Hand-over after the visit to the machining-cell integrator

They need a six-axis industrial robot arm that loads castings and turned parts into machine tools. People do this by hand today, and the parts have grown too heavy for that. We should plan for 3,000 arms a year.

What the arm must do:
- Carry 25 kg, gripper included, with a reach of 1,831 mm to the wrist centre.
- Turn at least 300° about its base, as machines stand on three sides.
- Reach 210, 210, 265, 420, 420 and 720°/s on its axes, counted from the floor.
- Hold 52 N m on the fourth and fifth axes and 32 N m on the sixth, for grippers that stick out.
- Return to a taught point within 0.05 mm.

What it must fit:
- Four M16 floor bolts on a 300 mm square.
- Grippers with the ISO 9409-1-80-6-M8 pattern.
- Their cabinet, which holds the servo amplifiers: 200 V three-phase, about 1 kW on average.
- Their hoist and floor plates, which allow 280 kg for the arm.

The gripper's hoses and cables form a bundle up to 50 mm thick. Today it hangs outside and catches on machine doors, and they want that to end. They also want one air line at 5 bar, and 24 V with two inputs and two outputs, brought from the floor to the upper arm.

The cells are wet with coolant mist and splashes, so IP54. If the control fails at full speed with full load, the three large axes must still come to a stop without wrecking the arm. Whatever is spoiled must be renewable on site.

Our works machines castings and cuts gears. It can't grind tooth flanks, and its tumbling drum takes only the small castings.

**Design reasoning**

I count the axes J1 to J6 from the floor.

**1. What 25 kg at full stretch asks**

The links are 75 forward to J2, 840 to J3, then 215 up and 890 along to the wrist centre: 75 + 840 + √(215² + 890²) = 1,831 mm. The 52 N m limit puts the load 52 / (25 × 9.81) = 0.212 m beyond that. The payload alone then asks 25 × 9.81 × 1.97 = 483 N m of J2. With the arm's own weight I estimate 1,270 N m at J2 and 475 at J3.

**2. A lower arm on one side only**

A fork round the shoulder would be stiffer. But the J2 motor and its cap reach 223 mm left of the middle plane, so the fork would be over 440 mm wide. I hang a hollow box of 7 mm wall on the right side instead, and let the reducers' built-in main bearings take the tilting load.

Base, turret and lower arm are ductile iron. From the elbow outward the castings are aluminium A356-T6: iron would weigh about 2.6 times as much where every kilogram loads J2 and J3.

**3. Three large drives**

Each is a servo motor, one spur stage and a bought cycloidal reducer.

- **J1:** 94/21 × 29 = 130:1. Gravity asks nothing here. The loaded arm holds 1,430 J at 210°/s, so its inertia is 213 kg m², and the 2,450 N m peak starts it at 2,450 / 213 = 11.5 rad/s².
- **J2:** 54/16 × 40 = 135:1. The motor's 11.5 N m gives 1,553 N m before losses and 1,300 after, against 1,270. The reducer allows 1,320 rated and 3,300 peak. Twelve M10 screws at 45 kN and friction 0.12 hold 12 × 45 × 0.12 × 0.068 = 4.4 kN m.
- **J3:** 48/17 × 40 = 113:1. It gives 500 N m, the reducer's rating, against 475.

J1's reducer is hollow, and a tube of 62 mm bore takes the cables up through it.

**4. A 50 mm hose bundle through the wrist**

A solid wrist is simpler, but leaves the bundle outside. I run a tube of 57 mm bore through J4 and the forearm, and bore the tool flange to 57.

Driving J5 and J6 from behind the elbow would take two concentric tube shafts round that passage. The J4 spindle's 90 mm bore leaves only (90 − 60.3) / 2 = 14.8 mm for both shafts and their bearings. So both motors ride in the forearm, beside the passage. A J6 motor on the tilting wrist would add 1.5 kg there and flex its cables at J5.

- **J4:** two spur stages, 96/14 × 124/14 = 61:1, give 70 N m against 52.
- **J5:** 38/20 × 45 = 85.5:1 with a hypoid set. This set passes only about 56%, so with the spur pair's loss 1.91 N m becomes 89. I rate it at 87, against 52 + 32 = 84, as J6's torque reacts on it, and 2 for the wrist's own weight.
- **J6:** two spur pairs, a 20:1 hypoid set and a mitre pair make 39:1 and give 35 N m against 32.

The J6 hypoid ring nests inside the J5 ring. Crossed-roller bearings, 70 × 100 × 13, carry J5 and J6.

**5. Accurate gears without flank grinding**

A quenched ring gear of 188 mm would warp, and we can't grind it true. The J4 ring gear is therefore tempered 42CrMo4, hobbed on its ground pilot and then nitrided. Its small mate runs in an eccentric bush with 1 mm of throw, turned from outside until the backlash is 0.03 mm: 0.03 / 93 = 1.1 arcmin from this mesh. Our other spur gears are case-hardened with their flanks as hobbed. The largest, J1's centre gear of 192 mm, may warp a little, as its reducer divides the error by 29.

Encoders sit on the motor shafts. One step of 14 bits at J1 is 360 / 16,384 / 130 degrees, or 0.005 mm at full reach.

**6. Stopping a runaway arm**

Rubber buffers would need far more travel, so steel parts yield and are renewed.

- **J1:** a dog bends a 26 mm pin in the base. At 2,640 N m it takes 1,430 J in 0.54 rad, or 31°. The dog pushes 55 mm above the deck with 2,640 / 0.055 = 48 kN, and the pin pries at its hole, one reason for ductile rather than grey iron.
- **J2 and J3:** stainless tubes are crushed against cast lugs: 76 kN × 17 mm = 1,292 J, and 39 kN × 12.5 mm = 488 J.

**7. Wires, air and splash**

Two conduits leave the turret, loop past the shoulder, climb the lower arm and arch over the elbow. Air and tool signals end at the elbow cover. Lip seals, O-rings, gaskets and flange sealant close the elbow, forearm and wrist. The open base holds sealed sockets and whole leads, but also a battery holder. Its solder tags would lie bare to the splashes, so they must be potted once the leads are on, which isn't in the model yet. A rubber gasket seals its lid, and a splash-proof vent lets out the hydrogen that the cells can give off.

**8. Making 3,000 a year**

- Large castings: sand cast round cores, with 1.1 to 1.5° of draft on most walls and 3 mm of stock on milled faces. The drum can't take them, so the mill has to chamfer the edges of their milled faces; these chamfers aren't drawn yet.
- Wrist housing: sand cast too, but small enough for the drum.
- J4 nose, wrist cover and wrist body: gravity die cast, milled and tumbled.
- Spur gears, save the J4 ring gear: 16MnCr5, turned, hobbed and case-hardened, with ground seats.
- Spindle, hub, flange, cross shaft and drive shaft: 42CrMo4, turned and ground.
- Stop dogs, clamp ring, keeper and flat covers: laser cut.
- Cable brackets, eight an arm: stamped.
- Elbow cover, forearm cover and encoder caps: moulded in PC-ABS.
- Bought: motors with brakes, reducers, hypoid and mitre sets, bearings, seals, connectors.

**9. Assembly and service**

1. Press the cable tube and stop pin into the base. With the turret upside down, fit the J1 reducer, its dog and the base.
2. Bolt the J2 and J3 reducers and dogs to the lower arm, hang it on the turret, and fit the J2 and J1 motors.
3. Build the J4 nose with its spindle, close the elbow with it, set the backlash, and mount the elbow.
4. Bolt the forearm to the spindle from behind.
5. Build the wrist with both motors on the bench and slide it into the forearm, 15 mm to the open side until the gear case's feet have passed the rim's lugs.
6. Fit the passage tube, wrist body, flange, harnesses and covers.

With J1 at 140° a bent stop pin is sawn off, tapped and drawn upward, and a new one goes in. The crushed tubes lie behind the reducers' flanges, so for J2 the lower arm must come off, and for J3 the elbow.

**10. Check against the brief**

- **25 kg:** not shown; J2 has 2% in hand and J3 5%, on estimated weights and losses that must be measured before release. J1 to J3 hold rated torque only to about half speed.
- **Reach:** met, 1,831 mm.
- **Base turn:** met, 340°. With the lower arm more than 94° back it could strike the stop pin or connector box. The controller therefore ends J2's travel at 75° back, and a wide lug in the turret meets the stop 1° later. Even if the motor pushes on and 30 mm of tube are crushed, which is 30 / 100.5 = 0.30 rad or 17°, the arm rests at 75 + 1 + 17 = 93°.
- **Speeds:** J1 to J5 lie within their motors' top speeds; under full load to be tested, J1 to J3 only once they have new windings. Lifting at full stretch and speed asks 1,270 × 3.67 = 4.7 kW of J2's 3 kW motor and 475 × 4.63 = 2.2 kW of J3's 1.7 kW one; how long they can do so must be worked out. J6 makes 720°/s while J5 stands still. With J5 at full speed against it, the 5,000 rpm motor leaves about 345°/s: missed there. We must ask the integrator whether any cycle needs both at once.
- **Wrist moments:** J4 met, 70 N m against 52. J6 isn't shown: its 35 N m is 9% above 32, on estimated losses. Nor is J5: its 87 N m covers the load's 84 and the wrist's own weight, about 5 × 9.81 × 0.04 = 2 N m. A J5 wheel of 37 teeth would give 87 × 37 / 38 = 85 N m and miss by about 1% when both limits meet; the 38 teeth take the motor to 5,985 of its 6,000 rpm. The 87 N m is only 1% above the 86 needed, so the efficiencies of both hypoid sets, J5's 56% first, must be measured.
- **0.05 mm:** open. Unless weight keeps J4's teeth on one flank, the backlash at its ring gear alone moves the load by 0.03 / 93 × 212 = 0.07 mm with J5 at 90°. A finer setting or a one-sided approach has to be worked out, then tested.
- **Mass:** rated at 250 kg, to be weighed.
- **Floor bolts and tool pattern:** met; the tool is centred on the flange's 100 mm rim, as the passage leaves no recess.
- **200 V:** at full speed J2's motor itself generates 197 V, J3's 5.5 / 8.6 / √3 × 522 = 193 V and J1's 186 V, which leaves little to drive current: missed there. Their windings need fewer turns and so draw more current. How many turns has to be worked out with the integrator, from what the amplifiers in their cabinet can give. **1 kW average:** to be tested on their cycle.
- **50 mm bundle:** it fits the passage from the elbow's rear to the flange, 57 mm clear; up to the elbow it still runs outside: missed there. Two brackets on the lower arm's outer side hold it, each with a 48 mm bridge that takes a tie round the whole bundle; whether its loops at shoulder and elbow clear the doors is to be tested. It crosses J5 in the open, and the wrist body begins only 18 mm past that axis: at 90° an even bend would have a radius of 18 mm, less than half the bundle. How far J5 may turn with it must be worked out, and its life there tested.
- **Air and signals:** met; a 6 × 4 mm hose and six cores run from the base to the elbow cover. At 5 bar the hose's wall bears 0.5 × 4 / 2 = 1 MPa, little for polyurethane.
- **IP54:** to be tested; the battery holder is the doubtful spot, even with gasket and vent, and once its tags are potted.
- **Runaway stops:** missed while a motor still pushes. Forces and bends are calculated for the moving arm alone, without any push from its motors, and are to be tested. J1's pin brakes the arm with 48 × 0.162 = 7.8 kN m, three times the drive's peak; whether the wrist gears bear that is open. The dog's two M12 screws hold only about 2 × 68 × 0.12 = 16 of the 48 kN by friction, and must take the rest in shear. J2's stop brings 76 × 0.1005 = 7.6 kN m, but the sixteen M8 screws between reducer and arm hold only about 16 × 29 × 0.12 × 0.101 = 5.6 by friction. J3's stop brings 39 × 0.0715 = 2.8 kN m, against about 16 × 16 × 0.12 × 0.0725 = 2.2 from its M6 screws. The arm may slip at either joint within the screws' play, and that axis's zero must then be set again. With J2's motor still pushing at its peak, the tube would need 1,292 / (76 − 3,300 / 100.5) = 30 mm, but only 29.5 are hollow; J3's would need 488 / (39 − 1,250 / 71.5) = 23 mm of its 22. Both go solid first; J1's stop puts 7,800 / 213 × 2.04 × 25 × 0.212 = 396 N m on J5, over twice its peak. Limit switches wired past the control must cut the motors ahead of softer, longer stops; both cost turning range, of which J1 can spare 40°, and have to be worked out. Pin and tubes are renewable on site; whether reducers, lugs and wrist gears stay whole has to be calculated.
- **3,000 a year:** the processes are chosen for it.

The harness is the weak spot. Through J1 it twists up to 170° / 0.44 m = 386° a metre, so it is a wearing part. The conduits bend tightly over J3 at the ends of its range, and the shoulder loop can lie on the base when the arm leans more than about 25° back. The bend radii, a guard for that loop and a renewal interval are still to be settled.

**11. Stops too weak for a driven arm**

The limit switches, the softer stops and the new windings of J1 to J3 are not in the model below yet. They all hold up its release, first of all the switches and the stops.

design.py (build123d, millimetres) builds the pieces and their assembly, and ends with product, the parts list, where each made piece names the folder of its shop programs. Its other words: bodies: what moves as one, the first standing still; joins: how the copies of a body hold; joints: a tree, each at 0 in the pose drawn; stops: copies that meet at the end of a range; couples: gears, screws, belts and cables; order: each copy with the way it comes from, and how far; show: about six seconds of the product at work; stands: false if it is held, hung or bolted down; mounted: what a wall, door or bench holds; yearly: how many are made in a year; spec: the ratings, loads, sizes and flows of such a product; drives: what moves each axis; tools: tool points with their payload; harnesses: wires and cables with their ends, holds and runs, cut to length. Part 1 of 5:

FILE: design.py
"""Six-axis industrial robot arm with a hollow wrist: 25 kg payload, 1831 mm reach."""

import functools
import math
from collections import namedtuple
from dataclasses import dataclass

from build123d import *


# Each link has its own frame: x forward, z up. A size named _W is measured from the arm's middle plane toward -y.
# An outline is a list of corners (x, y, radius), anticlockwise.
Round = namedtuple("Round", "start outside inside", defaults=[()])  # a turned shape: steps (diameter, where it ends)
Gear = namedtuple("Gear", "module teeth shift start end")
Ring = namedtuple("Ring", "bore outside width")
Key = namedtuple("Key", "width length shaft_depth hub_depth")  # DIN 6885 A
Motor = namedtuple("Motor", "side flange corner circle screw pilot pilot_h shoulder stator brake rotor shaft shaft_l key end_screw socket window")
Reducer = namedtuple("Reducer", "carrier bore length case flange flange_from flange_to end carrier_circle case_circle cranks crank crank_gear")
Socket = namedtuple("Socket", "insert shell cut flange holes screw contacts")  # MIL-DTL-5015; contacts: (circle, count, diameter)
Buffer = namedtuple("Buffer", "bore outside length head head_t spigot radius")  # a crush tube, and how far its line is from the joint's axis
Stop = namedtuple("Stop", "reducer buffer angle thickness dowel dowel_depth lug_top turn_from turn_to")  # a dog on a reducer's case, and how far the case turns on the carrier
Plug = namedtuple("Plug", "size pitch length face")  # DIN 906, and its spot face

# ---- Axes and pose
J2_AHEAD, J2_HEIGHT = 75, 425
LOWER_ARM, ELBOW_RISE, FOREARM, FLANGE_REACH = 840, 215, 890, 90
ARM_LEAN, FOREARM_PITCH = 17, 11
PAYLOAD = 25
J1_TURN, J2_BACK, J2_FORWARD, J3_DOWN, J3_UP, J4_TURN, J5_TURN, J6_TURN = 170, 75, 160, 80, 190, 200, 140, 270

# ---- Shop standards
DRAFT, STOCK, SPOT_FACE, LEAD_IN = 1.5, 3, 1.6, 0.5  # on castings: draft, machining stock, depth of spot faces; chamfer on seats and shafts
SHRINK, PRESS, WHEEL_PRESS, SNUG = 0.09, 0.04, 0.035, 0.02  # interference of a thin tube, a hub, the small J4 wheel and a bearing ring
SLIP, WIDE_SLIP = 0.04, 0.12  # clearance of a pilot and of a reducer's pilot
NIP, SHIM = 0.1, 0.5  # a clamped bearing ring stands proud of its seat; usual thickness of the shims that set backlash and preload
BACKLASH, PRESSURE_ANGLE = 0.05, 20  # backlash in modules
DRILL_POINT, JIG_POINT = 140, 118  # on the mill, on the drill press
PITCH = {3: 0.5, 4: 0.7, 5: 0.8, 6: 1, 8: 1.25, 10: 1.5, 12: 1.75}
CLEARANCE = {3: 3.4, 4: 4.5, 5: 5.5, 6: 6.6, 8: 9, 10: 11, 12: 13.5}
HEAD = {3: 5.5, 4: 7, 5: 8.5, 6: 10, 8: 13, 10: 16, 12: 18}
HEAD_ROOM = {3: 6.5, 4: 8, 5: 9.5, 6: 11, 8: 14.5, 10: 17.5, 12: 22}
HEXAGON = {3: 2.5, 4: 3, 5: 4, 6: 5, 8: 6, 10: 8, 12: 10}
DOWEL_D, DOWEL_L, DOWEL_DEPTH, DOWEL_SLOT = 5, 12, 7, 7
SHUT_OFF = 3  # lean of the faces on which the halves of a mould shut
PLUG, ACCESS_PLUG = Plug(10, 1, 8, 16), Plug(12, 1.5, 10, 16)
GREASE_PLUG, GREASE_PLUG_L = 6, 8
MARK_D, MARK_DEPTH = 3, 2  # witness holes, a pair across each joint, in line at its zero
GASKET, RUBBER_SHEET, FOAM_SHEET = 1, 1.2, 1.5  # the gap under a cover, and the two gaskets that are squeezed to it
O_RINGS, O_RING_CORD, O_RING_GROOVE = (90, 226, 50), 2, 1.55  # bores under the J1 carrier, on the J1 case, under the J2 and J3 carriers
CLIP_D, TRAY_CLIP_D, CLIP_W, CLIP_LINING, CLIP_SCREW = 10, 15, 12, 2.5, 14  # P-clips
PANEL_THREAD, PANEL_THREAD_L, PANEL_HOLE = 14, 12, 14.4  # air fittings and tool socket

# ---- Servo motors and encoders
KEY_6, KEY_5, KEY_3 = Key(6, 25, 3.5, 2.8), Key(5, 20, 3, 2.3), Key(3, 10, 1.8, 1.4)
KEY_CHAMFER = {3: 0.2, 5: 0.3, 6: 0.3}
LARGE = Motor(130, 14, 165, 145, 8, 110, 6, 8, 160, 52, 64, 19, 45, KEY_6, 6, (30, 34, 30), 0)
TURRET_MOTOR = LARGE._replace(stator=138, window=-90)
MEDIUM = Motor(90, 10, 118, 100, 6, 80, 4, 6, 156, 40, 44, 14, 32, KEY_5, 5, (24, 27, 24), 0)
SMALL = Motor(60, 7, 81, 70, 5, 50, 3, 7, 78, 28, 28, 9, 25, KEY_3, 3, (14, 11, 14), -45)
SEALED_SMALL, LONG_SMALL = SMALL._replace(socket=(20, 20, 14)), SMALL._replace(stator=100, window=45)  # J4 stands in the open; J5 also bears the torque of J6
MAGNET_D, MAGNET_H, MAGNET_Z, ROTOR_TAIL = 6, 3, 1.5, -2.5  # from the motor's rear face: 4 mm of brass part magnet and steel
MAGNET_HOLDER = Round(-6.5, [(MAGNET_D - SLIP, ROTOR_TAIL), (9, 4)], [(3.4, MAGNET_Z), (MAGNET_D + 0.1, 4)])
BOARD_FLATS, BOARD_T, BOARD_HOLE, BOARD_POSTS, POST_H, POST_D = 47, 1.6, 3.2, 36, 7.5, 6.5
CAP_WALL, CAP_WINDOW = 2, (13, 15)
LEAD_D, LEAD_Z, GROMMET_L, GROMMET_GRIP = 4, 10.8, 14, 6
LARGE_CAP = [(27, -30, 8), (27, 30, 8), (16, 41, 14), (-17, 41, 14), (-41, 17, 14), (-41, -17, 14), (-17, -41, 14), (16, -41, 14)]
SMALL_CAP = [(27, -12, 5), (27, 12, 5), (12, 27, 5), (-12, 27, 5), (-27, 12, 5), (-27, -12, 5), (-12, -27, 5), (12, -27, 5)]
LONG_STANDOFF, SHORT_STANDOFF, STANDOFF_FLATS, STANDOFF_STUD = 32, 12, 5.5, 6  # M3; they clamp the board, metal to metal, and carry the cap
LARGE_CAP_H, SMALL_CAP_H = POST_H + BOARD_T + LONG_STANDOFF, POST_H + BOARD_T + SHORT_STANDOFF
CAP_HOLE, CAP_WASHER = 6.6, Ring(3.2, 9, 1)

# ---- Base
FOOT, FOOT_HOLES, FOOT_HOLE_D, FOOT_PAD, FOOT_T = 343, 300, 18, 64, 22  # four M16 floor bolts
EYE_HOLES, EYE_THREAD, EYE_SEAT = 266, 10, 26  # four DIN 580 M10 eyebolts, 45 across and 230 kg each, go in for lifting
DATUM_AT, DATUM_D = (158, 120), 10  # two floor pins, diagonally opposite
SIDE_PAD, SIDE_PAD_AT = (22, 14), (72, 164)
FRONT_BOSS = [(110, -32, 20), (186, -32, 20), (186, 32, 20), (110, 32, 20)]
BASE_PARTING, BASE_WALL = 6, 11
DECK_UNDER, DECK_TOP, DECK_CORE = 134, 160, 62
BASE_BOTTOM, BASE_TOP = (164, 100), (139, 58)  # half the width, half the flat between the corners
BOX_REAR, BOX_FRONT, BOX_HALF, BOX_TOP, BOX_SEAM = -241, -150, 111, 192, -178
BOX_WINDOW = (86, 28, 168)  # half its width, its sill, its lintel
PLATE_W, PLATE_H, PLATE_T, PLATE_Z = 212, 174, 4.76, 98  # connector plate
SOCKET_Y, SOCKET_Z, SIGNAL_SOCKET_AT, SOCKET_H, SOCKET_FLANGE_T, INSERT_DEPTH = (-62, 0, 62), 56, (-40, 143), 22, 4, 12
SOCKET = Socket(38, 44.45, 45, 50.8, 39.7, 4, ((0, 1, 1.6), (10.4, 6, 1.6), (20.8, 12, 1.6), (31.2, 18, 1.6)))  # 28-21
POWER_SOCKET = SOCKET._replace(contacts=((11, 4, 1.6), (27, 10, 2.4)))  # 28-20
SIGNAL_SOCKET = Socket(26, 31.75, 32.3, 38.1, 29.4, 3, ((7, 4, 1.6), (18, 10, 1.6)))  # 20-27
BATTERY_AT, BATTERY_CUT, BATTERY_FLANGE, BATTERY_DEPTH = (30, 132), (58, 58), (64, 84), 52
CELL_D, CELL_L, CELL_PITCH = 26.2, 50, 27.5  # IEC LR14
BATTERY_VENT = Plug(12, 1.5, 8, 17)  # in the middle of the lid, between the cells
AIR_IN, EARTH_AT = (-60, 112), (76, 92)

# ---- J1: hollow cycloidal reducer and spur stage
J1_SEAT, TURRET_FOOT = 156, 221
J1_CARRIER = Round(J1_SEAT, [(200 - WIDE_SLIP, 220)], [(74, 190), (96, 220)])
J1_CASE = Round(166, [(274, 200), (288, TURRET_FOOT), (222 - WIDE_SLIP, 227)], [(200 - SLIP, 227)])
J1_INPUT = Round(190.1, [(95.9, 221), (124, 236), (86 - SLIP, 238.5)], [(74, 238.5)])
J1_REDUCTION, J1_MOTOR_ANGLE, J1_MOTOR_SEAT = 29, 130, 304
CENTRE_GEAR, J1_PINION = Gear(2, 94, 0, 236, 252), Gear(2, 21, 0, 61, 79)
CENTRE_GEAR_BLANK = Round(236, [(192, 252), (86, 258), (80 + SNUG, 267.5)], [(86, 239), (74, 267.5)])
J1_PINION_BLANK = Round(8, [(35 + SNUG, 46), (40, 48), (36, 61), (46, 79)], [(19, 48), (6.6, 72), (11, 79)])
MOTOR_SLEEVE = Round(0, [(164, 10), (66, 46)], [(110, 6.5), (50, 36), (55, 46)])
CABLE_TUBE = Round(DECK_UNDER, [(70 + SHRINK, 150), (75, 155.5), (70, 290)], [(62, 290)])
CENTRE_BEARING, SLEEVE_BEARING, TUBE_SEAL = Ring(80, 100, 10), Ring(35, 55, 10), Ring(70, 90, 10)
CENTRE_BEARING_Z, SLEEVE_BEARING_Z, TUBE_SEAL_Z, GEAR_ROOM = 258, 36, 270, (200, 256)

# ---- Turret
SKIRT_R, TURRET_PARTING, TURRET_DECK = 147, 288, 298
RING_R, RING_NEAR_W, RING_FAR_W, CUP_D = 121, 106, 23, 225
J2_MOTOR_W, J2_SEAT_W = 30, 50
TRAY = [(-52, -108, 10), (134, -108, 24), (172, -50, 60), (172, 120, 24), (-20, 120, 10)]
TRAY_ROOT = [(-45, -90, 10), (104, -90, 24), (136, -40, 60), (118, 84, 24), (-15, 90, 10)]
SCALLOP, SCALLOP_FLOOR, SCALLOP_SLOPE = [(29, -170, 10), (108, -170, 10), (108, -113, 10), (29, -113, 10)], 268, 22  # in the skirt, for the arm when it hangs forward
ZERO_PLATE, ZERO_T, ZERO_W, ZERO_Z = (56, 22), 3.04, 141, 245  # it bears the encoder counts of the six zeros
LUG = [(-182, -52, 10), (-90, -52, 10), (-90, 22, 10), (-182, 22, 10)]
GUSSET = [(TURRET_PARTING, 114, 170), (312, 106, 168), (376, 46, 165), (440, 12, 162), (492, -30, 159)]  # z, far edge y, front x
GUSSET_BACK = 144
FRONT_HOLES = [(196.5, -42, 412), (167, 48, 348)]  # two M6 in the turret's front, for the user's equipment

# ---- J2 and J3: solid cycloidal reducers
J2_REDUCER = Reducer(160, 36, 63, 184, 221, 45, 65, 85, 136, 202, 3, 24, Gear(1.25, 54, -0.3, 65, 75))
J3_REDUCER = Reducer(116, 28, 60, 128, 159, 36, 52, 78, 100, 145, 2, 18, Gear(1, 48, -0.3, 61, 69))
CYCLOID_REDUCTION = 40
J2_PINION, J3_PINION = Gear(1.25, 16, 0.3, 84, 96), Gear(1, 17, 0.3, 78, 88)
J2_PINION_BLANK = Round(8, [(32, 54), (17, 84), (23.25, 96)], [(19, 48), (6.6, 96)])
J3_PINION_BLANK = Round(6, [(24, 40), (15, 78), (19.6, 88)], [(14, 35), (5.5, 88)])
CARRIER_WASHER = Ring(8.4, 15, 1.6)  # under the J3 screws, which bear on aluminium

# ---- End stops of J1 to J3: just past each of the controller's limits a steel dog meets a part that yields, and is renewed afterwards
# At full speed and reach the loaded arm brings 1430 J (J1), 1295 J (J2) and 487 J (J3). The J1 pin takes that by bending 31 degrees at 2640 N m;
# the J2 and J3 tubes are crushed by 17 mm at 76 kN and by 12.5 mm at 39 kN. Each axis then stands about 11 degrees past its limit.
# With its motor still pushing, J2 stands 18 degrees past it: 93 back, and from 94 on the arm could strike the base.
OVERRUN = 1
STOP_PIN_X, STOP_PIN_D, STOP_PIN_TOP, DOG_SEAT_X, DOG_SEAT_TOP = 162, 26, 220, -145, 255  # the pin is drawn upward, past the turret's skirt, with J1 at 140
STOP_PIN = Round(DECK_TOP - 70, [(STOP_PIN_D + PRESS, STOP_PIN_TOP)])
J1_DOG_T, J1_DOG_SCREW = 19.05, (26, 240)
J1_TONGUE = STOP_PIN_X * math.sin(math.radians(J1_TURN + OVERRUN)) - (STOP_PIN_D + PRESS) / 2
J1_DOG_SIDE = [(J1_TONGUE, STOP_PIN_TOP - 10, 1), (J1_TONGUE, STOP_PIN_TOP + 3, 3), (39, 226, 4), (39, 254, 4)]  # half its width, z
J2_BUFFER, J3_BUFFER = Buffer(10, 16, 32, 18, 2.5, 13, 100.5), Buffer(8, 12, 22, 15, 2, 10, 71.5)
J2_STOP = Stop(J2_REDUCER, J2_BUFFER, 123.75, 19.05, (12, 32), 14, 43, -J2_FORWARD, J2_BACK)
J3_STOP = Stop(J3_REDUCER, J3_BUFFER, 236.25, 15.88, (8, 26), 12, 34.5, -J3_UP, J3_DOWN)
BUFFER_ANGLE, BUFFER_SPIGOT = 27.5, 2.5  # from the middle of a dog to the middle of each tube; length of the tube's spigot

# ---- Lower arm: a bowed box with a shallow roof on its outer side
ARM_ROWS = [(0, 0, 116), (130, -60, 99), (250, -99, 87), (370, -114, 84), (480, -110, 83), (600, -88, 82), (720, -50, 81), (LOWER_ARM, 0, 80)]  # z, middle x, half depth
ARM_INNER_W, ARM_PARTING_W, ARM_WALL = 118, 134, 7
ARM_EAVES_W, ARM_RIDGE_W = (188, 154), (214, 178)  # at the shoulder, at the elbow
ARM_CORE_HOLE = (2, 866, 46)  # x, z, diameter
ARM_NOTCH = [(-62, -72, 4), (-70, -135, 4), (55, -135, 4), (44, -94, 4), (-6, -62, 8)]
ARM_NOTCH_W = 186
ARM_RELIEF_LEAN = 111  # the hollow for the turret's skirt is cut for this lean, and so has room to spare when J2 is on its stop
ARM_CLAMPS = [(-182, 143, 176, -15), (-145, 722, 158, 18)]  # x, z, w, lean of each cable bracket
HOSE_CLAMPS = [(-114, 370, 93), (-88, 600, 76)]  # x, z, turn of each bracket for the gripper's hose bundle, on the ridge
BRACKET_SCREWS, BRACKET_L, BRACKET_W, BRACKET_T, BRACKET_H, BRACKET_SPAN, BRACKET_BEND = 64, 82, 48, 1.9, 14, 34, 2
BRACKET_SLOT, BRACKET_BARS, BRACKET_BAR_Y = (12, 4), 14, 15

# ---- Elbow housing
J3_SEAT_W, J3_MOTOR_W = 10, -8
HUB_R, HUB_W, WEB_W, WEB_FAR, ELBOW_WALL = 90, 52, 48, 42, 7
J3_CUP_D, J3_WELL_D = 165, 130
EQUIPMENT_HOLES, EQUIPMENT_DEPTH, EQUIPMENT_BOSS = [(114, 12), (114, -18), (164, 38)], 9, (15, 16)  # blind M6, each over a boss inside the wall
WEB = [(-10, -85, 10), (135, -85, 130), (256, 14, 120), (280, 101, 14), (244, 101, 3), (244, 170, 14), (158, 170, 14), (136, 101, 30), (-10, 84, 10)]
WEB_ROOM = [(96, -70, 8), (140, -68, 40), (246, 19, 60), (264, 90, 8), (96, 84, 8)]
WEB_WINDOW = [(201, 48, 13), (229, 48, 13), (229, 76, 13), (201, 76, 13)]  # cored, then bored for its grommet
BARREL_R, BARREL_REAR, BARREL_FRONT, NOSE_FRONT, NOSE_R, NOSE_PLATE = 108, 140, 250, 304, 85, 16
NOSE_CIRCLE, NOSE_ANGLES = 204, range(60, 301, 48)
CABLE_ROOM, REAR_OPENING = (176, 152, 206), 154  # diameter, from, to
REAR_COVER_D, REAR_COVER_T, REAR_COVER_CIRCLE, REAR_COVER_HOLE = 184, 3.04, 170, 66
ELBOW_COVER = [(152, 30, 14), (290, 30, 30), (314, 66, 30), (314, 144, 14), (152, 144, 14)]
ELBOW_COVER_TOP = [(158, 38, 14), (230, 38, 30), (266, 72, 30), (284, 141, 14), (158, 141, 14)]
ELBOW_COVER_H, COVER_WALL = 142, 3
ELBOW_COVER_EARS, COVER_EAR = [(144, 48), (144, 76), (205, 22)], 23
COVER_PORT_X, COVER_PORT_Z = (186, 222), 66  # air and signals for the tool
WEB_GROMMET, SIDE_GROMMET = (40, [(-9, 9), (9, 10)]), (26, [(0, 9)])  # the hole in the wall, and (place, bore) for each bundle
BELLY_SLEEVE, BELLY_SLEEVE_X = Ring(19, 24, 28), 168

# ---- J4: two spur stages and a hollow spindle
# Both bearings of the countershaft sit in one eccentric bush. With the case shut, its flange is turned from outside (0.006 a degree, 10 degrees each way)
# until the ring gear has its backlash, and two screws clamp it. The throw lies on the line to the motor, so that the first mesh stays as it is.
# The ring gear is of tempered steel, hobbed on its ground pilot and then nitrided: no quench warps it. The small gears are hardened, their flanks not ground
J4_BACKLASH = 0.03
RING_GEAR, COUNTER_PINION = Gear(1.5, 124, -0.3, 234, 249), Gear(1.5, 14, 0.3, 233, 251)
J4_WHEEL, J4_PINION = Gear(0.8, 96, -0.3, 222, 231), Gear(0.8, 14, 0.3, 37, 48)
RING_GEAR_BLANK = Round(208, [(120, 234), (188.1, 249), (128, 252 - SHIM)], [(90, 249), (120 + 2 * SNUG, 252 - SHIM)])
SPINDLE_SHIM = Ring(120.2, 128, SHIM)
WHEEL_SEAT = 15
COUNTERSHAFT = Round(220, [(WHEEL_SEAT + WHEEL_PRESS, 231), (18, 233), (24.9, 251), (18, 253), (15 + SNUG / 2, 285.75 - SHIM)])
BUSH_SEAT, BUSH_FACE, BUSH_FLANGE_R, ECCENTRICITY = 44, 296, 23, 1
BUSH_EAR, BUSH_EAR_R, BUSH_SLOT = 31, 7.5, (17.5, 7)
BUSH_O_RING, BUSH_GROOVE = 41, (268, 270.7)
COUNTER_SHIM, COUNTER_WASHER, EAR_WASHER, BUSH_CAP = Ring(6.4, 14, SHIM), Ring(6.4, 22, 2), Ring(6.4, 14, 2), Ring(32, 35, 7)
WIRE_GUARD = [
    (43.3, 232), (43, 204), (43.1, 196, 6), (61.9, 196, 4), (62, 204), (60, 204), (59.9, 198, 2), (45.9, 198, 2), (45.8, 208), (44.95, 208), (44.7, 232),
]  # fmt: skip
J4_WHEEL_BLANK = Round(220, [(20, 222), (77.92, 231)], [(WHEEL_SEAT, 231)])
STEADY_BEARING, STEADY_BEARING_Z = Ring(15, 28, 7), 22  # 6902 on the pinion's hub: it keeps the tooth force off the motor's shaft
STEADY_BEARING_END = STEADY_BEARING_Z + STEADY_BEARING.width
J4_PINION_BLANK = Round(7, [(18, STEADY_BEARING_Z), (STEADY_BEARING.bore + SNUG / 2, STEADY_BEARING_END), (9.4, 37), (13.28, 48)], [(9, 26.5), (3.4, 48)])
SPINDLE = Round(249, [(120 + SNUG, 292), (130, 306), (164, 320)], [(90, 320)])
SPINDLE_CIRCLE, J4_MOTOR_X, J4_MOTOR_ANGLE = 105, 184, -30
SPINDLE_BEARING, SPINDLE_SEAL, RING_GEAR_SEAL = Ring(120, 150, 16), Ring(130, 150, 10), Ring(120, 140, 8)
ECCENTRIC_BUSH = Round(252, [(BUSH_SEAT - SNUG / 2, BUSH_GROOVE[0]), (BUSH_O_RING, BUSH_GROOVE[1]), (BUSH_SEAT - SNUG / 2, BUSH_FACE), (79, NOSE_FRONT)], [(26, NOSE_FRONT)])
SPINDLE_BEARING_X, COUNTER_BEARING_X, RING_GEAR_SEAL_X = (252, 276), (264.75, 274), 213  # the countershaft has two 30202, back to back
RING_GEAR_ROOM, WHEEL_LOBE_R, MOTOR_LOBE_R = 193, 56, 47

# ---- Forearm
FOREARM_ROOT, FOREARM_END, WRIST_SEAM = 320, 686, 696
ROOT_SECTION, END_SECTION = (69, 66, 60), (64, 44, 36)  # half height, far side y, far corner radius
FOREARM_PARTING_W, RIM_W, SIDE_W, SIDE_EDGE, FOREARM_WALL = 85, 101, 126, 16, 5
ROOT_WALL, END_WALL, OPENING_HALF, COVER_REAR = 20, 18, 49, 341
COVER_SCREW_X, COVER_SCREW_Z = (366, 538, 654), 54.5
RIM_LUG_X, RIM_LUG_W, RIM_LUG_Z = 671, 113, 59  # two lugs on the rim, under the cover, hold the wrist housing down on the side of its arm
LINER, LINER_START, LINER_END, LINER_SCREW_X = Ring(57.15, 60.325, 538), 119.5, 707.5, 702  # the clear passage for tool lines
FERRULE_D, FERRULE_BORE, FERRULE_STOP = 60, 57, 25  # a turned ferrule, glued on each end of the drawn tube, makes its fits and seal lands
FERRULE = Round(0, [(FERRULE_D, FERRULE_STOP - 2), (63, 48)], [(FERRULE_BORE, FERRULE_STOP), (60.6, 48)])
LINER_BUSH, PASSAGE_SEAL = Round(-2.5, [(REAR_COVER_HOLE - 0.2, 0), (92, 13)], [(FERRULE_D + 0.4, 6), (70, 13)]), Ring(FERRULE_D, 70, 7)
DOG_POINT_SCREW = Round(-12, [(3.5, -9.5), (5, 0)])  # ISO 4028 M5x12

# ---- J5 and J6: spur pairs, hypoid sets and a mitre pair
WRIST_PINION, WRIST_WHEEL, J5_WHEEL = Gear(1, 20, 0, 14, 25.5), Gear(1, 28, 0, 0, 10), Gear(1, 38, 0, 0, 10)
WRIST_PINION_BLANK = Round(7, [(15.5, 14), (22, 25.5)], [(9, 25.5)])
SHAFT_PINION_BLANK = WRIST_PINION_BLANK._replace(start=11)
WHEEL_L = 14
WRIST_WHEEL_BLANK, J5_WHEEL_BLANK = (Round(0, [(gear.module * (gear.teeth + 2), gear.end), (15.5, WHEEL_L)], [(9, WHEEL_L)]) for gear in (WRIST_WHEEL, J5_WHEEL))
J5_HYPOID, J6_HYPOID = 45, 20
J5_PINION_AT, J6_PINION_AT = (-100, 26), (-103, -18)  # y, and z: the hypoid offset
J5_MOTOR_ANGLE, SHAFT_ANGLE, J6_MOTOR_ANGLE = -22, -23, 90
J6_MOTOR_X, WHEEL_AHEAD, MOTOR_PLATE_T = 488, 15, WRIST_SEAM - FOREARM_END
J6_CASE_T, J6_CASE_ROOM = 31, 20.5
J6_SPIGOT_D, J6_SPIGOT_H = 40, 2  # it centres the lid, and so the motor, on the J6 gear case
J6_FOOT_Z, J6_FOOT_SCREW_Z = 59, 54  # two feet of the J6 gear case lie on the forearm's rim, with thermal paste, and pass the motor's heat to the casting
J6_CASE_FRONT = J6_MOTOR_X + MOTOR_PLATE_T + J6_CASE_T
PILLAR_AT, PILLAR_SEAT, PILLAR_SPIGOT = [(-36.5, -23), (-36.5, 23)], 9, 2.5  # about the J6 motor
PILLAR = Round(J6_CASE_FRONT - PILLAR_SPIGOT, [(PILLAR_SEAT - SNUG, J6_CASE_FRONT), (12.7, FOREARM_END), (PILLAR_SEAT - SNUG, FOREARM_END + PILLAR_SPIGOT)])
SPUR_ROOM, SPUR_FLOOR = [(-121.5, -44, 19), (-61, -44, 12), (-61, 48, 12), (-121.5, 48, 19)], 724
KEEPER_T, KEEPER_BORE, KEEPER_R, KEEPER_EAR_R = 6.35, 22, 17, 6
KEEPER_SPOTS = [(-86, -36), (-82, 41), (-114, 4.5), (-89, 3)]
PINION_BEARING, CONE_SETBACK, CUP_WIDTH = Ring(15, 35, 11.75), 0.75, 10  # 30202, a pair face to face at each pinion's tail
PINION_SHIM = Ring(28, 34.8, SHIM)  # the one ahead of a pair sets the pinion's depth of mesh, the one behind it the preload
PAIR_REAR = SPUR_FLOOR + SHIM
PAIR_FRONT = PAIR_REAR + 2 * PINION_BEARING.width
NEEDLE_BEARING, NEEDLE_X, NEEDLE_SEAT = Ring(18, 24, 12), 812, 23.97  # HK1812 in an R7 seat, right behind each pinion's head
SHAFT_BEARING, SHAFT_BEARING_X = Ring(12, 24, 6), (J6_CASE_FRONT - 6, 685.5)  # 6901
SHAFT_SEAL = Ring(12, 20, 4)  # one between each of those bearings and its gear chamber
# The hypoid pairs are drawn to their pitch surfaces, and their teeth stand 1 above these
PINION_SHANK = [(8, 701.5), (9, PAIR_REAR + 1), (PINION_BEARING.bore, PAIR_FRONT - CONE_SETBACK), (22, NEEDLE_X - 2)]
J5_HYPOID_PINION = Round(696.5, [*PINION_SHANK, (NEEDLE_BEARING.bore - SNUG, 830), (15.8, 850)])
J6_HYPOID_PINION = Round(696.5, [*PINION_SHANK, (NEEDLE_BEARING.bore - SNUG, 849), (15.8, 868)])
INNER_SPACER = Round(FOREARM_END + WHEEL_AHEAD + WHEEL_L, [(20, PAIR_REAR + CONE_SETBACK)], [(9.1, PAIR_REAR + CONE_SETBACK)])
DRIVE_SHAFT = Round(J6_MOTOR_X + 15.5, [(8.98, J6_MOTOR_X + WHEEL_AHEAD + WHEEL_L), (12 + SNUG / 2, J6_CASE_FRONT), (14.288, SHAFT_BEARING_X[1]), (12 + SNUG / 2, 697), (8.98, 711)])
ROLLER_D = 70  # bore
ROLLER_OD = 100  # outer diameter
ROLLER_B = 13  # width
ROLLER_PITCH = 84.2  # rollers' circle
ROLLER_ROLLER = 4.9  # roller diameter, about
ROLLER_SEAM = 100  # diameter at which the split shows
CROSS_BEARING, CROSSED_ROLLER = Ring(20, 42, 12), Ring(ROLLER_D, ROLLER_OD, ROLLER_B)
J5_SEAL, J6_SEAL = Ring(80, 100, 7), Ring(95, 107, 6)
J5_SEAL_W, J5_BEARING_W, CROSS_BEARING_W = 59.5, 69, (53, 69)
J5_HUB_END, J5_RING_WEB = 84.4, 89
J5_HUB = Round(49.5, [(89 - 2 * SLIP, 52), (110, 58), (80, 69), (70 + SNUG, J5_HUB_END)], [(42 - SNUG / 2, 65), (37, 69), (42 - SNUG / 2, J5_HUB_END)])
CLAMP_RING, CLAMP_RING_W = Ring(92, 124, 3.42), J5_BEARING_W + CROSSED_ROLLER.width
J5_HYPOID_RING = Round(82 + SHIM, [(79, 83.5), (89, 86), (124, 92)], [(70 + 2 * SNUG, J5_HUB_END + NIP), (36, J5_RING_WEB), (86, 92)])  # piloted on the hub
J6_HYPOID_RING = Round(81 + SHIM, [(27, 83), (34, 89.5), (84, 95), (44, 98)])
J5_SHIM, J6_SHIM, CROSS_SHIMS = Ring(70.2, 80, SHIM), Ring(20.1, 28, SHIM), Ring(20.1, 28, 4)
CROSS_SHAFT = Round(38.5, [(23, 48), (26, 53 - SHIM), (20, 81.3), (19, 97.5)])
SQUARE, MITRE_SQUARE, SQUARE_CORNER = 14.5, 17, 2  # the two ends of the cross shaft, which carries the torque of J6
MITRE_MODULE, MITRE_TEETH, MITRE_FACE, MITRE_BACKLASH = 2, 42, 8, 0.02
MITRE_PINION, MITRE_WHEEL = (MITRE_SQUARE - 2, 48), (62, 56)  # bore, and from the apex to the back
MITRE_DOWEL_AT, MITRE_DOWEL_L = (39, 51), 10  # r, x: it locks the shrunk wheel to the flange
J6_BEARING_X, J6_SEAL_X, J6_MARK_ANGLE = 56, 73, 30
FLANGE = Round(20, [(PASSAGE_SEAL.bore, 37), (62 + SHRINK, 56.1), (70 + SNUG, 69), (79, 72.5), (95, 80.5), (100 - SNUG, FLANGE_REACH)], [(57, FLANGE_REACH)])
TOOL_CIRCLE, TOOL_THREAD, TOOL_DOWEL = 80, 8, 8  # ISO 9409-1-80-6-M8, centred on its 100 h8 rim; the passage takes the place of its recess

# ---- Wrist housing and wrist body
WRIST_FLANGE_X, WRIST_INNER_W, WRIST_R, WRIST_NECK, WRIST_FLARE = 710, 59, 80, 772, 14
WRIST_COVER_W, WRIST_COVER_X, WRIST_COVER_R, WRIST_COVER_T, HYPOID_ROOM = 119, 803, 76, 9, 129
BODY_SIDE, BODY_CORNER, BODY_REAR, BODY_PARTING, BODY_FRONT, RETAINER_T, RETAINER_SUNK = 114, 30, 18, 28, 69, 10, 5.5
NECK_SEAL_X, MITRE_ROOM_X = 21, 30
CHEEK_W, CHEEK_R, CHEEK_CIRCLE, MITRE_ROOM = (29.5, 52), 56, 101, 89


# ================================================================ Places

FLIP = Rot(180, 0, 0)


def up(z):
    return Pos(0, 0, z)


def spun(angle):
    return Rot(0, 0, angle)


def ahead(x, y=0, z=0):
    """A place whose own z points forward; its own x and y are the link's y and z."""
    return Plane((x, y, z), (0, 1, 0), (1, 0, 0)).location


def aside(w, x=0, z=0):
    """A place whose own z points toward -y; its own x and y are the link's x and z."""
    return Plane((x, -w, z), (1, 0, 0), (0, -1, 0)).location


def polar(radius, angle, centre=(0, 0)):
    return centre[0] + radius * math.cos(math.radians(angle)), centre[1] + radius * math.sin(math.radians(angle))


def evenly(count, first=0):
    return [first + 360 * k / count for k in range(count)]


def circle_of(place, diameter, angles):
    return [place * Pos(*polar(diameter / 2, angle)) for angle in angles]


def centres(a, b):
    return a.module * (a.teeth + b.teeth) / 2


def meshed(a, turn, b, angle):
    """The turn of gear b, which lies at that angle from gear a."""
    return angle + 180 + 180 / b.teeth + (angle - turn) * a.teeth / b.teeth


def angle_to(point, centre=(0, 0)):
    return math.degrees(math.atan2(point[1] - centre[1], point[0] - centre[0]))


def lean(height, angle=DRAFT):
    return abs(height) * math.tan(math.radians(angle))


# ================================================================ Outlines and plain bodies


def box_outline(x0, x1, y0, y1, radius=0):
    return [(x0, y0, radius), (x1, y0, radius), (x1, y1, radius), (x0, y1, radius)]


def centred(width, height, radius=0):
    return box_outline(-width / 2, width / 2, -height / 2, height / 2, radius)


def octagon(half, flat, radius=0):
    quarter = [(half, -flat), (half, flat), (flat, half), (-flat, half)]
    return [(s * x, s * y, radius) for s in (1, -1) for x, y in quarter]


def belt(*circles):
    """The outline that wraps circles (x, y, radius), given anticlockwise."""
    normals = [math.degrees(math.atan2(b[1] - a[1], b[0] - a[0]) - math.acos((a[2] - b[2]) / math.dist(a[:2], b[:2]))) for a, b in zip(circles, circles[1:] + circles[:1])]
    corners = []
    for k, (x, y, radius) in enumerate(circles):
        wrap = (normals[k] - normals[k - 1]) % 360
        parts = math.ceil(wrap / 130)
        reach = radius / math.cos(math.radians(wrap / parts / 2))
        corners += [(*polar(reach, normals[k - 1] + wrap * (i + 0.5) / parts, (x, y)), radius) for i in range(parts)]
    return corners


def bends(corners, inset=0):
    """For each corner of an outline moved inward by inset: where its arc starts, passes and ends, and its radius (negative if hollow)."""
    points, found = [Vector(x, y) for x, y, _ in corners], []
    for k, (_, _, radius) in enumerate(corners):
        a, b = (points[k] - points[k - 1]).normalized(), (points[(k + 1) % len(points)] - points[k]).normalized()
        turn = math.atan2(a.cross(b).Z, a.dot(b))
        side, inward = math.copysign(1, turn), Vector(-a.Y - b.Y, a.X + b.X).normalized()
        corner = points[k] + inward * (inset / math.cos(turn / 2))
        radius = max(radius - side * inset, 0) if radius else 0
        reach = radius * math.tan(abs(turn) / 2)
        found.append((corner - a * reach, corner + inward * (side * radius * (1 / math.cos(turn / 2) - 1)), corner + b * reach, side * radius))
    return found


def outline(corners, inset=0):
    arcs, edges = bends(corners, inset), []
    for (start, middle, end, radius), following in zip(arcs, arcs[1:] + arcs[:1]):
        if radius:
            edges.append(Edge.make_three_point_arc(start, middle, end))
        if (following[0] - end).length > 1e-6:
            edges.append(Edge.make_line(end, following[0]))
    return Face(Wire(edges))


def prism(place, corners, height, inset=0):
    with BuildPart() as body:
        extrude(outline(corners, inset), height, dir=(0, 0, 1))
    return place * body.part


def slab(place, corners, height, edge=0, draft=DRAFT, inset=0):
    """An outline drawn up (or down) with draft, its far edge rounded."""
    with BuildPart() as body:
        extrude(outline(corners, inset), abs(height), taper=draft)
        if edge:
            fillet(body.faces().sort_by(Axis.Z)[-1].edges(), edge)
        if height < 0:
            mirror(about=Plane.XY, mode=Mode.REPLACE)
    return place * body.part


def blend(*sections):
    """A body ruled through sections (place, corners) or (place, corners, inset)."""
    with BuildPart() as body:
        loft([place * outline(*shape) for place, *shape in sections], ruled=True)
    return body.part


def lathed(points, place=Location()):
    """A body of revolution from corners (r, z) or (r, z, radius)."""
    with BuildPart() as body:
        revolve(Plane.XZ * outline([(*point, 0)[:3] for point in points]), Axis.Z)
    return place * body.part


def boss(place, diameter, height, edge=0, draft=DRAFT):
    return lathed([(0, 0), (diameter / 2, 0), (diameter / 2 - lean(height, draft), height, edge), (0, height)], place)


def rod(place, diameter, height):
    return boss(place, diameter, height, draft=0)


def sector(inner, outer, half, inset=0):
    """Part of a ring, that angle to each side of x, with its ends moved inward by inset."""
    with BuildSketch() as sketch:
        Circle(outer)
        Circle(inner, mode=Mode.SUBTRACT)
        add(outline([(0, 0, 0), (*polar(2 * outer, -half), 0), (*polar(2 * outer, half), 0)], inset), mode=Mode.INTERSECT)
    return sketch.face()


def stepped(start, steps, side):
    """The line (r, z) of a turned outside (side 1) or bore (side -1), with a lead-in on each free edge."""
    points = []
    for k, (diameter, end) in enumerate(steps):
        r = diameter / 2
        first, last = (min(LEAD_IN, 0.6 * side * (r - steps[i][0] / 2)) if 0 <= i < len(steps) else LEAD_IN for i in (k - 1, k + 1))
        if side < 0 and (diameter < 8 or diameter in HEAD_ROOM.values()):
            first = last = 0  # a drilled hole
        points += [(r - side * first, start), (r, start + first)] if first > 0 else [(r, start)]
        points += [(r, end - last), (r - side * last, end)] if last > 0 else [(r, end)]
        start = end
    return points


def turned(shape):
    inside = stepped(shape.start, shape.inside, -1) or [(0, shape.start), (0, shape.outside[-1][1])]
    return lathed(stepped(shape.start, shape.outside, 1) + inside[::-1])


def tooth_gaps(gear):
    """What the hob takes from a blank: a ring with involute teeth inside it. A tooth of the gear points along x."""
    m, alpha = gear.module, math.radians(PRESSURE_ANGLE)
    pitch = m * gear.teeth / 2
    base, root, tip = pitch * math.cos(alpha), pitch - m * (1.25 - gear.shift), pitch + m * (1.1 + gear.shift)

    def half_tooth(r):
        pressure = math.acos(min(base / r, 1))
        thick = (math.pi / 2 + 2 * gear.shift * math.tan(alpha) - BACKLASH) / gear.teeth
        return math.degrees(thick + math.tan(alpha) - alpha - math.tan(pressure) + pressure)

    radii, edges = (root, (root + tip) / 2, tip), []
    for angle in evenly(gear.teeth):
        rising, falling = [polar(r, angle - half_tooth(r)) for r in radii], [polar(r, angle + half_tooth(r)) for r in radii[::-1]]
        following = polar(root, angle + 360 / gear.teeth - half_tooth(root))
        edges += [Edge.make_three_point_arc(*rising), Edge.make_line(rising[-1], falling[0]), Edge.make_three_point_arc(*falling), Edge.make_line(falling[-1], following)]
    with BuildPart() as gaps:
        extrude(up(gear.start) * Face(Wire.make_circle(tip + m), [Wire(edges)]), gear.end - gear.start, dir=(0, 0, 1))
    return gaps.part


# ================================================================ Machined features; the z of each place points out of the metal


@dataclass
class Flat:
    """A face milled flat: the stock above it goes."""

    place: Location
    corners: list
    stock: float = 2 * STOCK + 2

    def cuts(self):
        return [prism(self.place, self.corners, self.stock)]


@dataclass
class Seat:
    """A stepped bore (diameter, depth) with a lead-in."""

    places: list
    steps: list
    lead: float = LEAD_IN

    def cuts(self):
        mouth, top = self.steps[0][0] / 2, -self.lead
        points = [(0, 0), (mouth + self.lead, 0)] if self.lead else [(0, 0)]
        for diameter, depth in self.steps:
            points += [(diameter / 2, top), (diameter / 2, -depth)]
            top = -depth
        cut = lathed(points + [(0, top)])
        return [place * cut for place in self.places]


@dataclass
class Drilled:
    """A drilled hole; blind ones end in the drill's point. head: a counterbore (diameter, height) above the place; sink: a countersink's diameter."""

    places: list
    diameter: float
    depth: float
    blind: bool = False
    head: tuple = ()
    sink: float = 0
    reamed: bool = False
    point: float = DRILL_POINT

    def cuts(self):
        r = self.diameter / 2
        points = [(0, 0), (r, 0)]
        if self.head:
            points = [(0, self.head[1]), (self.head[0] / 2, self.head[1]), (self.head[0] / 2, 0), (r, 0)]
        if self.sink:
            points = [(0, 0), (self.sink / 2, 0), (r, r - self.sink / 2)]
        cut = lathed(points + [(r, -self.depth), (0, -self.depth - self.blind * lean(r, 90 - self.point / 2))])
        return [place * cut for place in self.places]


@dataclass
class Tapped:
    """A thread, drawn at its major diameter; the drill of a blind one goes two pitches further."""

    places: list
    size: float
    depth: float
    blind: bool = True
    fine: float = 0

    @property
    def pitch(self):
        return self.fine or PITCH[self.size]

    @property
    def core(self):
        return round(self.size - self.pitch + 0.01, 1)

    def cuts(self):
        r, core, floor = self.size / 2, self.core / 2, self.depth + 2 * self.pitch
        end = [(core, -self.depth), (core, -floor), (0, -floor - lean(core, 90 - DRILL_POINT / 2))] if self.blind else [(0, -self.depth)]
        cut = lathed([(0, 0), (r, 0), (r, -self.depth), *end])
        return [place * cut for place in self.places]

    def listed(self):
        return [{"male": False, "d": self.size, "pitch": self.pitch, "from": p.position, "to": (p * up(-self.depth)).position} for p in self.places]


@dataclass
class Screws:
    """A set of like screws: the places under their heads, and the grip from there to the thread."""

    places: list
    size: int
    length: float
    grip: float
    standard: str = "ISO4762"

    def holes(self, sunk=0):
        sink = 2.24 * self.size if self.standard == "ISO10642" else 0
        return Drilled(self.places, CLEARANCE[self.size], self.grip, head=(HEAD_ROOM[self.size], sunk) if sunk else (), sink=sink)

    def threads(self, through=0):
        depth = through or self.length - self.grip + 1.5 * PITCH[self.size]
        return Tapped([p * up(-self.grip) for p in self.places], self.size, depth, not through)

    def moved(self, *frames):
        return Screws([frame * p for frame in frames for p in self.places], self.size, self.length, self.grip, self.standard)

    def fitted(self, *frames):
        return [p * make_screw(self.standard, self.size, self.length) for p in self.moved(*frames or [Location()]).places]

    def bought(self):
        return {"bought": f"{self.standard} M{self.size}x{self.length}", "finish": "blackened steel"}


def cuts(*features):
    return [cut for feature in features for cut in feature.cuts()]


# ================================================================ Frames of the links, motors and shafts

ARM = Pos(J2_AHEAD, 0, J2_HEIGHT) * Rot(0, -ARM_LEAN, 0)
ELBOW = ARM * up(LOWER_ARM) * Rot(0, ARM_LEAN - FOREARM_PITCH, 0)
RISE = up(ELBOW_RISE)
FORE = ELBOW * RISE
WRIST = FORE * Pos(FOREARM, 0, 0)
J4_AXIS, J5_AXIS, J6_AXIS = FORE * ahead(0), WRIST * aside(0), WRIST * ahead(0)

SLEEVE_T = MOTOR_SLEEVE.outside[0][1]
J1_MOTOR_AT = polar(centres(CENTRE_GEAR, J1_PINION), J1_MOTOR_ANGLE)
COUNTER_AT = (centres(RING_GEAR, COUNTER_PINION) - (BACKLASH * RING_GEAR.module - J4_BACKLASH / 2) / math.tan(math.radians(PRESSURE_ANGLE)), 0)
BUSH_PLACE = ahead(0, *polar(ECCENTRICITY, J4_MOTOR_ANGLE, COUNTER_AT)) * spun(90)  # the ears of the eccentric bush are on its own x
BUSH_THROW = Pos(*polar(ECCENTRICITY, J4_MOTOR_ANGLE + 90))
J4_MOTOR_AT = polar(centres(J4_WHEEL, J4_PINION), J4_MOTOR_ANGLE, COUNTER_AT)
SPUR_CENTRES = centres(WRIST_PINION, WRIST_WHEEL)
J5_MOTOR_AT = polar(centres(WRIST_PINION, J5_WHEEL), J5_MOTOR_ANGLE, J5_PINION_AT)
SHAFT_AT = polar(SPUR_CENTRES, SHAFT_ANGLE, J6_PINION_AT)
J6_MOTOR_AT = polar(SPUR_CENTRES, J6_MOTOR_ANGLE, SHAFT_AT)

# A motor's own z is its shaft, and its power socket is on its own +x. Each place is in the frame of the link that carries it, save J4's, which is in the forearm's.
J1_MOTOR = Pos(*J1_MOTOR_AT, J1_MOTOR_SEAT + SLEEVE_T) * FLIP * spun(-90)
J2_MOTOR = aside(J2_MOTOR_W, J2_AHEAD, J2_HEIGHT) * spun(-90)
J3_MOTOR = aside(J3_MOTOR_W)
J4_MOTOR = ahead(J4_MOTOR_X, *J4_MOTOR_AT) * spun(-90)
J5_MOTOR = ahead(FOREARM_END, *J5_MOTOR_AT) * spun(180)
J6_MOTOR = ahead(J6_MOTOR_X, *J6_MOTOR_AT) * spun(90)
J2_UNIT, J3_UNIT = aside(J2_SEAT_W, J2_AHEAD, J2_HEIGHT), aside(J3_SEAT_W)  # the carriers, on turret and elbow
J2_CASE, J3_CASE = aside(J2_SEAT_W), aside(J3_SEAT_W, 0, LOWER_ARM)  # the cases, on the lower arm
J2_FACE_W, J3_FACE_W = J2_SEAT_W + J2_REDUCER.flange_to, J3_SEAT_W + J3_REDUCER.flange_to
GEAR_CASE = belt((0, 0, BARREL_R), (*J4_MOTOR_AT, MOTOR_LOBE_R), (*COUNTER_AT, WHEEL_LOBE_R + 2))

# A cable bracket's own x runs along the conduits.
TURRET_BRACKET = Pos(-136, -28, TURRET_DECK + 4) * spun(20)  # it leads the shoulder's loop out past the connector box
ARM_BRACKETS = [Pos(x, -ARM_PARTING_W, z) * Rot(0, tilt - 90, 0) * Rot(DRAFT, 0, 0) * Pos(0, ARM_PARTING_W - w) for x, z, w, tilt in ARM_CLAMPS]
ARM_RIDGE = aside(ARM_RIDGE_W[0]) * Rot(math.degrees(math.atan2(ARM_RIDGE_W[1] - ARM_RIDGE_W[0], LOWER_ARM)), 0, 0)
HOSE_BRACKETS = [ARM_RIDGE * Pos(x, z, 4) * spun(turn) for x, z, turn in HOSE_CLAMPS]
ELBOW_BRACKET = aside(WEB_W + 2, 200, 62) * spun(8)
BASE_BRACKET = Pos(-104, 0, DECK_UNDER - 60) * FLIP
TUBE_BRACKET = Pos(-16, -RING_FAR_W, TURRET_PARTING) * Rot(1.1, 0, 0) * aside(0, 0, 118) * spun(90) * FLIP  # upright over the J1 tube
TRAY_CLIP = Pos(52, 84, TURRET_DECK + 4)
ZERO_PLACE = aside(ZERO_W, 0, ZERO_Z)
REAR_COVER = ahead(BARREL_REAR - GASKET - REAR_COVER_T)
REAR_CLIP = ahead(BARREL_REAR - GASKET) * spun(48) * Pos(-65, 0)
FOREARM_CLIP = aside(20, 366, -29) * spun(-90)
J1_DOG = ahead(DOG_SEAT_X - J1_DOG_T)
PILLARS = [J6_MOTOR * Pos(*at, -J6_MOTOR_X) for at in PILLAR_AT]
MITRE_TURN = spun(180 / MITRE_TEETH)
MITRE_DOWEL = ahead(MITRE_DOWEL_AT[0], 0, MITRE_DOWEL_AT[1])


# ================================================================ Screws
# Screws are of class 12.9; they, the nuts and the plugs go in with threadlocker, which also seals them.
# Flange sealant closes the flat joints that have no O-ring or gasket: motors, sleeve, J4 nose, ring gear, motor plate, J6 case, cheek,
# retainer, liner bush, the rims of the encoder caps and the front of the forearm cover. It is not drawn


def motor_screws(motor, length, extra=0):
    return Screws(circle_of(up(-motor.flange) * FLIP, motor.circle, evenly(4, 45)), motor.screw, length, motor.flange + extra)


def carrier_screws(reducer, size, length, grip):
    return Screws(circle_of(up(-grip) * FLIP, reducer.carrier_circle, [a + b for a in evenly(4) for b in (-22.5, 0, 22.5)]), size, length, grip)


def case_screws(stop, size, length, dog_length):
    """Of the sixteen screws in a reducer's flange, two longer ones also hold the dog; the heads of the others are sunk, and pass under the lug."""
    reducer = stop.reducer
    places, grip = [p * FLIP for p in circle_of(up(reducer.flange_from), reducer.case_circle, evenly(16, stop.angle - 11.25))], reducer.flange_to - reducer.flange_from
    return Screws([p * up(-size) for p in places[2:]], size, length, grip - size), Screws([p * up(stop.thickness) for p in places[:2]], size, dog_length, grip + stop.thickness)


def socket_screws(socket):
    return Screws([Pos(x, y, SOCKET_FLANGE_T) for x, y, _ in centred(socket.holes, socket.holes)], socket.screw, 8, SOCKET_FLANGE_T)


def on_posts(z):
    return circle_of(up(z), BOARD_POSTS, (90, 270))


def cap_screws(height):
    return Screws(on_posts(height + CAP_WASHER.width), 3, 6, CAP_WASHER.width)


PANEL = ahead(BOX_REAR - PLATE_T) * Rot(0, 180, 0)  # the outer face of the connector plate


def on_panel(y, z):
    return PANEL * Pos(-y, z)


SOCKETS, BATTERY = [*[on_panel(y, SOCKET_Z) for y in SOCKET_Y], on_panel(*SIGNAL_SOCKET_AT)], on_panel(*BATTERY_AT) * spun(90)
PLATE_SCREWS = Screws([on_panel(y, PLATE_Z + z) for y in (-97, 97) for z in (-72, 0, 72)], 5, 12, PLATE_T)

SOCKET_SCREWS, SIGNAL_SOCKET_SCREWS = socket_screws(SOCKET).moved(*SOCKETS[:3]), socket_screws(SIGNAL_SOCKET).moved(SOCKETS[3])
BATTERY_SCREWS = Screws([Pos(0, y, 4 + GASKET) for y in (-36, 36)], 4, 10, 4 + GASKET)
ZERO_SCREWS = Screws([ZERO_PLACE * Pos(x, 0, ZERO_T) for x in (-20, 20)], 4, 10, ZERO_T)
EARTH_SCREW = Screws([ahead(BOX_REAR + 1, *EARTH_AT)], 5, 6, 1)
J1_CARRIER_SCREWS = Screws(circle_of(up(DECK_UNDER + 2) * FLIP, 168, evenly(12, 15)), 12, 40, J1_SEAT - DECK_UNDER - 2)
J1_CASE_SCREWS = Screws(circle_of(up(200) * FLIP, 244, evenly(12, 15 - J1_MOTOR_ANGLE)), 10, 40, TURRET_FOOT - 200)
CENTRE_GEAR_SCREWS = Screws(circle_of(up(CENTRE_GEAR.start + 9), 106, evenly(6)), 6, 18, 9)
J1_MOTOR_SCREWS, J2_MOTOR_SCREWS = motor_screws(LARGE, 35, SLEEVE_T), motor_screws(LARGE, 25)
J3_MOTOR_SCREWS, SMALL_MOTOR_SCREWS, J6_MOTOR_SCREWS = motor_screws(MEDIUM, 20), motor_screws(SMALL, 16), motor_screws(SMALL, 25, MOTOR_PLATE_T)
J2_CARRIER_SCREWS, J3_CARRIER_SCREWS = carrier_screws(J2_REDUCER, 10, 25, 9), carrier_screws(J3_REDUCER, 8, 20, 8 + CARRIER_WASHER.width)
(J2_CASE_SCREWS, J2_DOG_SCREWS), (J3_CASE_SCREWS, J3_DOG_SCREWS) = case_screws(J2_STOP, 8, 25, 55), case_screws(J3_STOP, 6, 25, 45)
J1_DOG_SCREWS = Screws([J1_DOG * Pos(side * J1_DOG_SCREW[0], J1_DOG_SCREW[1]) * FLIP for side in (1, -1)], 12, 35, J1_DOG_T)
LARGE_CAP_SCREWS, SMALL_CAP_SCREWS = cap_screws(LARGE_CAP_H), cap_screws(SMALL_CAP_H)
J1_END_SCREW, J2_END_SCREW = Screws([up(72)], 6, 40, 27), Screws([up(J2_PINION.end)], 6, 65, J2_PINION.end - LARGE.shaft_l)
J3_END_SCREW, J4_END_SCREW = Screws([up(J3_PINION.end)], 5, 65, J3_PINION.end - MEDIUM.shaft_l), Screws([up(J4_PINION.end)], 3, 30, 23)
END_WASHER, CROSS_WASHER = Ring(3.2, 12, 1), Ring(6.4, 18, 1.6)
WRIST_END_SCREW = Screws([up(END_WASHER.width)], 3, 8, END_WASHER.width + 0.5)
BRACKET_FIXING = Screws([Pos(x, 0, BRACKET_T) for x in (-BRACKET_SCREWS / 2, BRACKET_SCREWS / 2)], 6, 12, BRACKET_T)
NOSE_SPOTS = [polar(NOSE_CIRCLE / 2, a) for a in NOSE_ANGLES] + [polar(50, 65, COUNTER_AT), polar(37, 0, J4_MOTOR_AT), polar(37, -90, J4_MOTOR_AT)]
NOSE_SCREWS = Screws([ahead(BARREL_FRONT + 6, *spot) for spot in NOSE_SPOTS], 5, 16, 6)
NOSE_DOWELS = [ahead(BARREL_FRONT, *spot) for spot in (polar(NOSE_CIRCLE / 2, 180), polar(36, -45, J4_MOTOR_AT))]
EAR_SCREWS = Screws(circle_of(up(NOSE_FRONT + EAR_WASHER.width), 2 * BUSH_EAR, evenly(2)), 6, 25, NOSE_FRONT + EAR_WASHER.width - BUSH_FACE)
COUNTER_SCREW = Screws([up(COUNTERSHAFT.outside[-1][1] + SHIM + COUNTER_WASHER.width)], 6, 12, SHIM + COUNTER_WASHER.width)
RING_GEAR_SCREWS = Screws(circle_of(up(RING_GEAR_BLANK.start) * FLIP, SPINDLE_CIRCLE, evenly(3)), 8, 55, SPINDLE.start - RING_GEAR_BLANK.start)
FOREARM_SCREWS = Screws(circle_of(up(RING_GEAR_BLANK.start) * FLIP, SPINDLE_CIRCLE, evenly(6, 30)), 8, 130, FOREARM_ROOT - RING_GEAR_BLANK.start)
ROOT_DOWELS = circle_of(up(FOREARM_ROOT), SPINDLE_CIRCLE, (0, 180))
REAR_COVER_SCREWS = Screws(circle_of(REAR_COVER * FLIP, REAR_COVER_CIRCLE, evenly(6, 30)), 4, 10, REAR_COVER_T + GASKET)
BUSH_SCREWS = Screws(circle_of(up(LINER_BUSH.outside[-1][1]), 81, evenly(4)), 4, 16, LINER_BUSH.outside[-1][1])
CLIP_SCREWS = Screws([Pos(CLIP_SCREW, 0, 2)], 5, 10, 2)
ELBOW_COVER_SCREWS = Screws([aside(-WEB_FAR - COVER_WALL, x, z) * FLIP for x, z in ELBOW_COVER_EARS], 4, 10, COVER_WALL)
FOREARM_COVER_SCREWS = Screws([aside(RIM_W + GASKET + COVER_WALL, x, s * COVER_SCREW_Z) for x in COVER_SCREW_X for s in (1, -1)], 4, 10, GASKET + COVER_WALL)
WRIST_SCREWS = Screws([ahead(WRIST_FLANGE_X - 2, y, s * z) for y, z in ((24, 38), (-10, 52), (-42, 54)) for s in (1, -1)], 6, 35, WRIST_FLANGE_X - 2 - FOREARM_END)
MOTOR_PLATE_SCREWS = Screws([ahead(FOREARM_END, -64, s * 52) * FLIP for s in (1, -1)], 5, 20, MOTOR_PLATE_T)
RIM_LUG_SCREWS = Screws([ahead(RIM_LUG_X, 5 - RIM_LUG_W, s * (OPENING_HALF + RIM_LUG_Z) / 2) * FLIP for s in (1, -1)], 5, 35, WRIST_SEAM - RIM_LUG_X)
WRIST_DOWELS = [ahead(WRIST_SEAM, -26, s * 50) for s in (1, -1)]
PILLAR_SCREWS = Screws([up(WRIST_SEAM)], 5, 20, MOTOR_PLATE_T - PILLAR_SPIGOT, "ISO10642")
J6_CASE_SCREWS = Screws([up(J6_CASE_FRONT - 20) * FLIP], 5, 30, 20 - PILLAR_SPIGOT)
J6_CASE_HALF = SMALL.side / 2 + 1
J6_CASE_W = J6_CASE_HALF - J6_MOTOR_AT[0]
J6_FOOT_SCREWS = Screws([aside(J6_CASE_W, J6_CASE_FRONT - J6_CASE_T / 2, s * J6_FOOT_SCREW_Z) for s in (1, -1)], 5, 20, J6_CASE_W - RIM_W)
KEEPER = ahead(SPUR_FLOOR - KEEPER_T)
KEEPER_SCREWS = Screws([KEEPER * Pos(*at) * FLIP for at in KEEPER_SPOTS], 5, 20, KEEPER_T)
CLAMP_RING_SCREWS = Screws(circle_of(up(CLAMP_RING_W + CLAMP_RING.width), 111, evenly(8, 22.5)), 4, 12, CLAMP_RING.width + NIP, "ISO10642")
HYPOID_RING_SCREWS = Screws(circle_of(up(J5_RING_WEB), 56, evenly(8)), 5, 12, J5_RING_WEB - J5_HUB_END, "ISO10642")
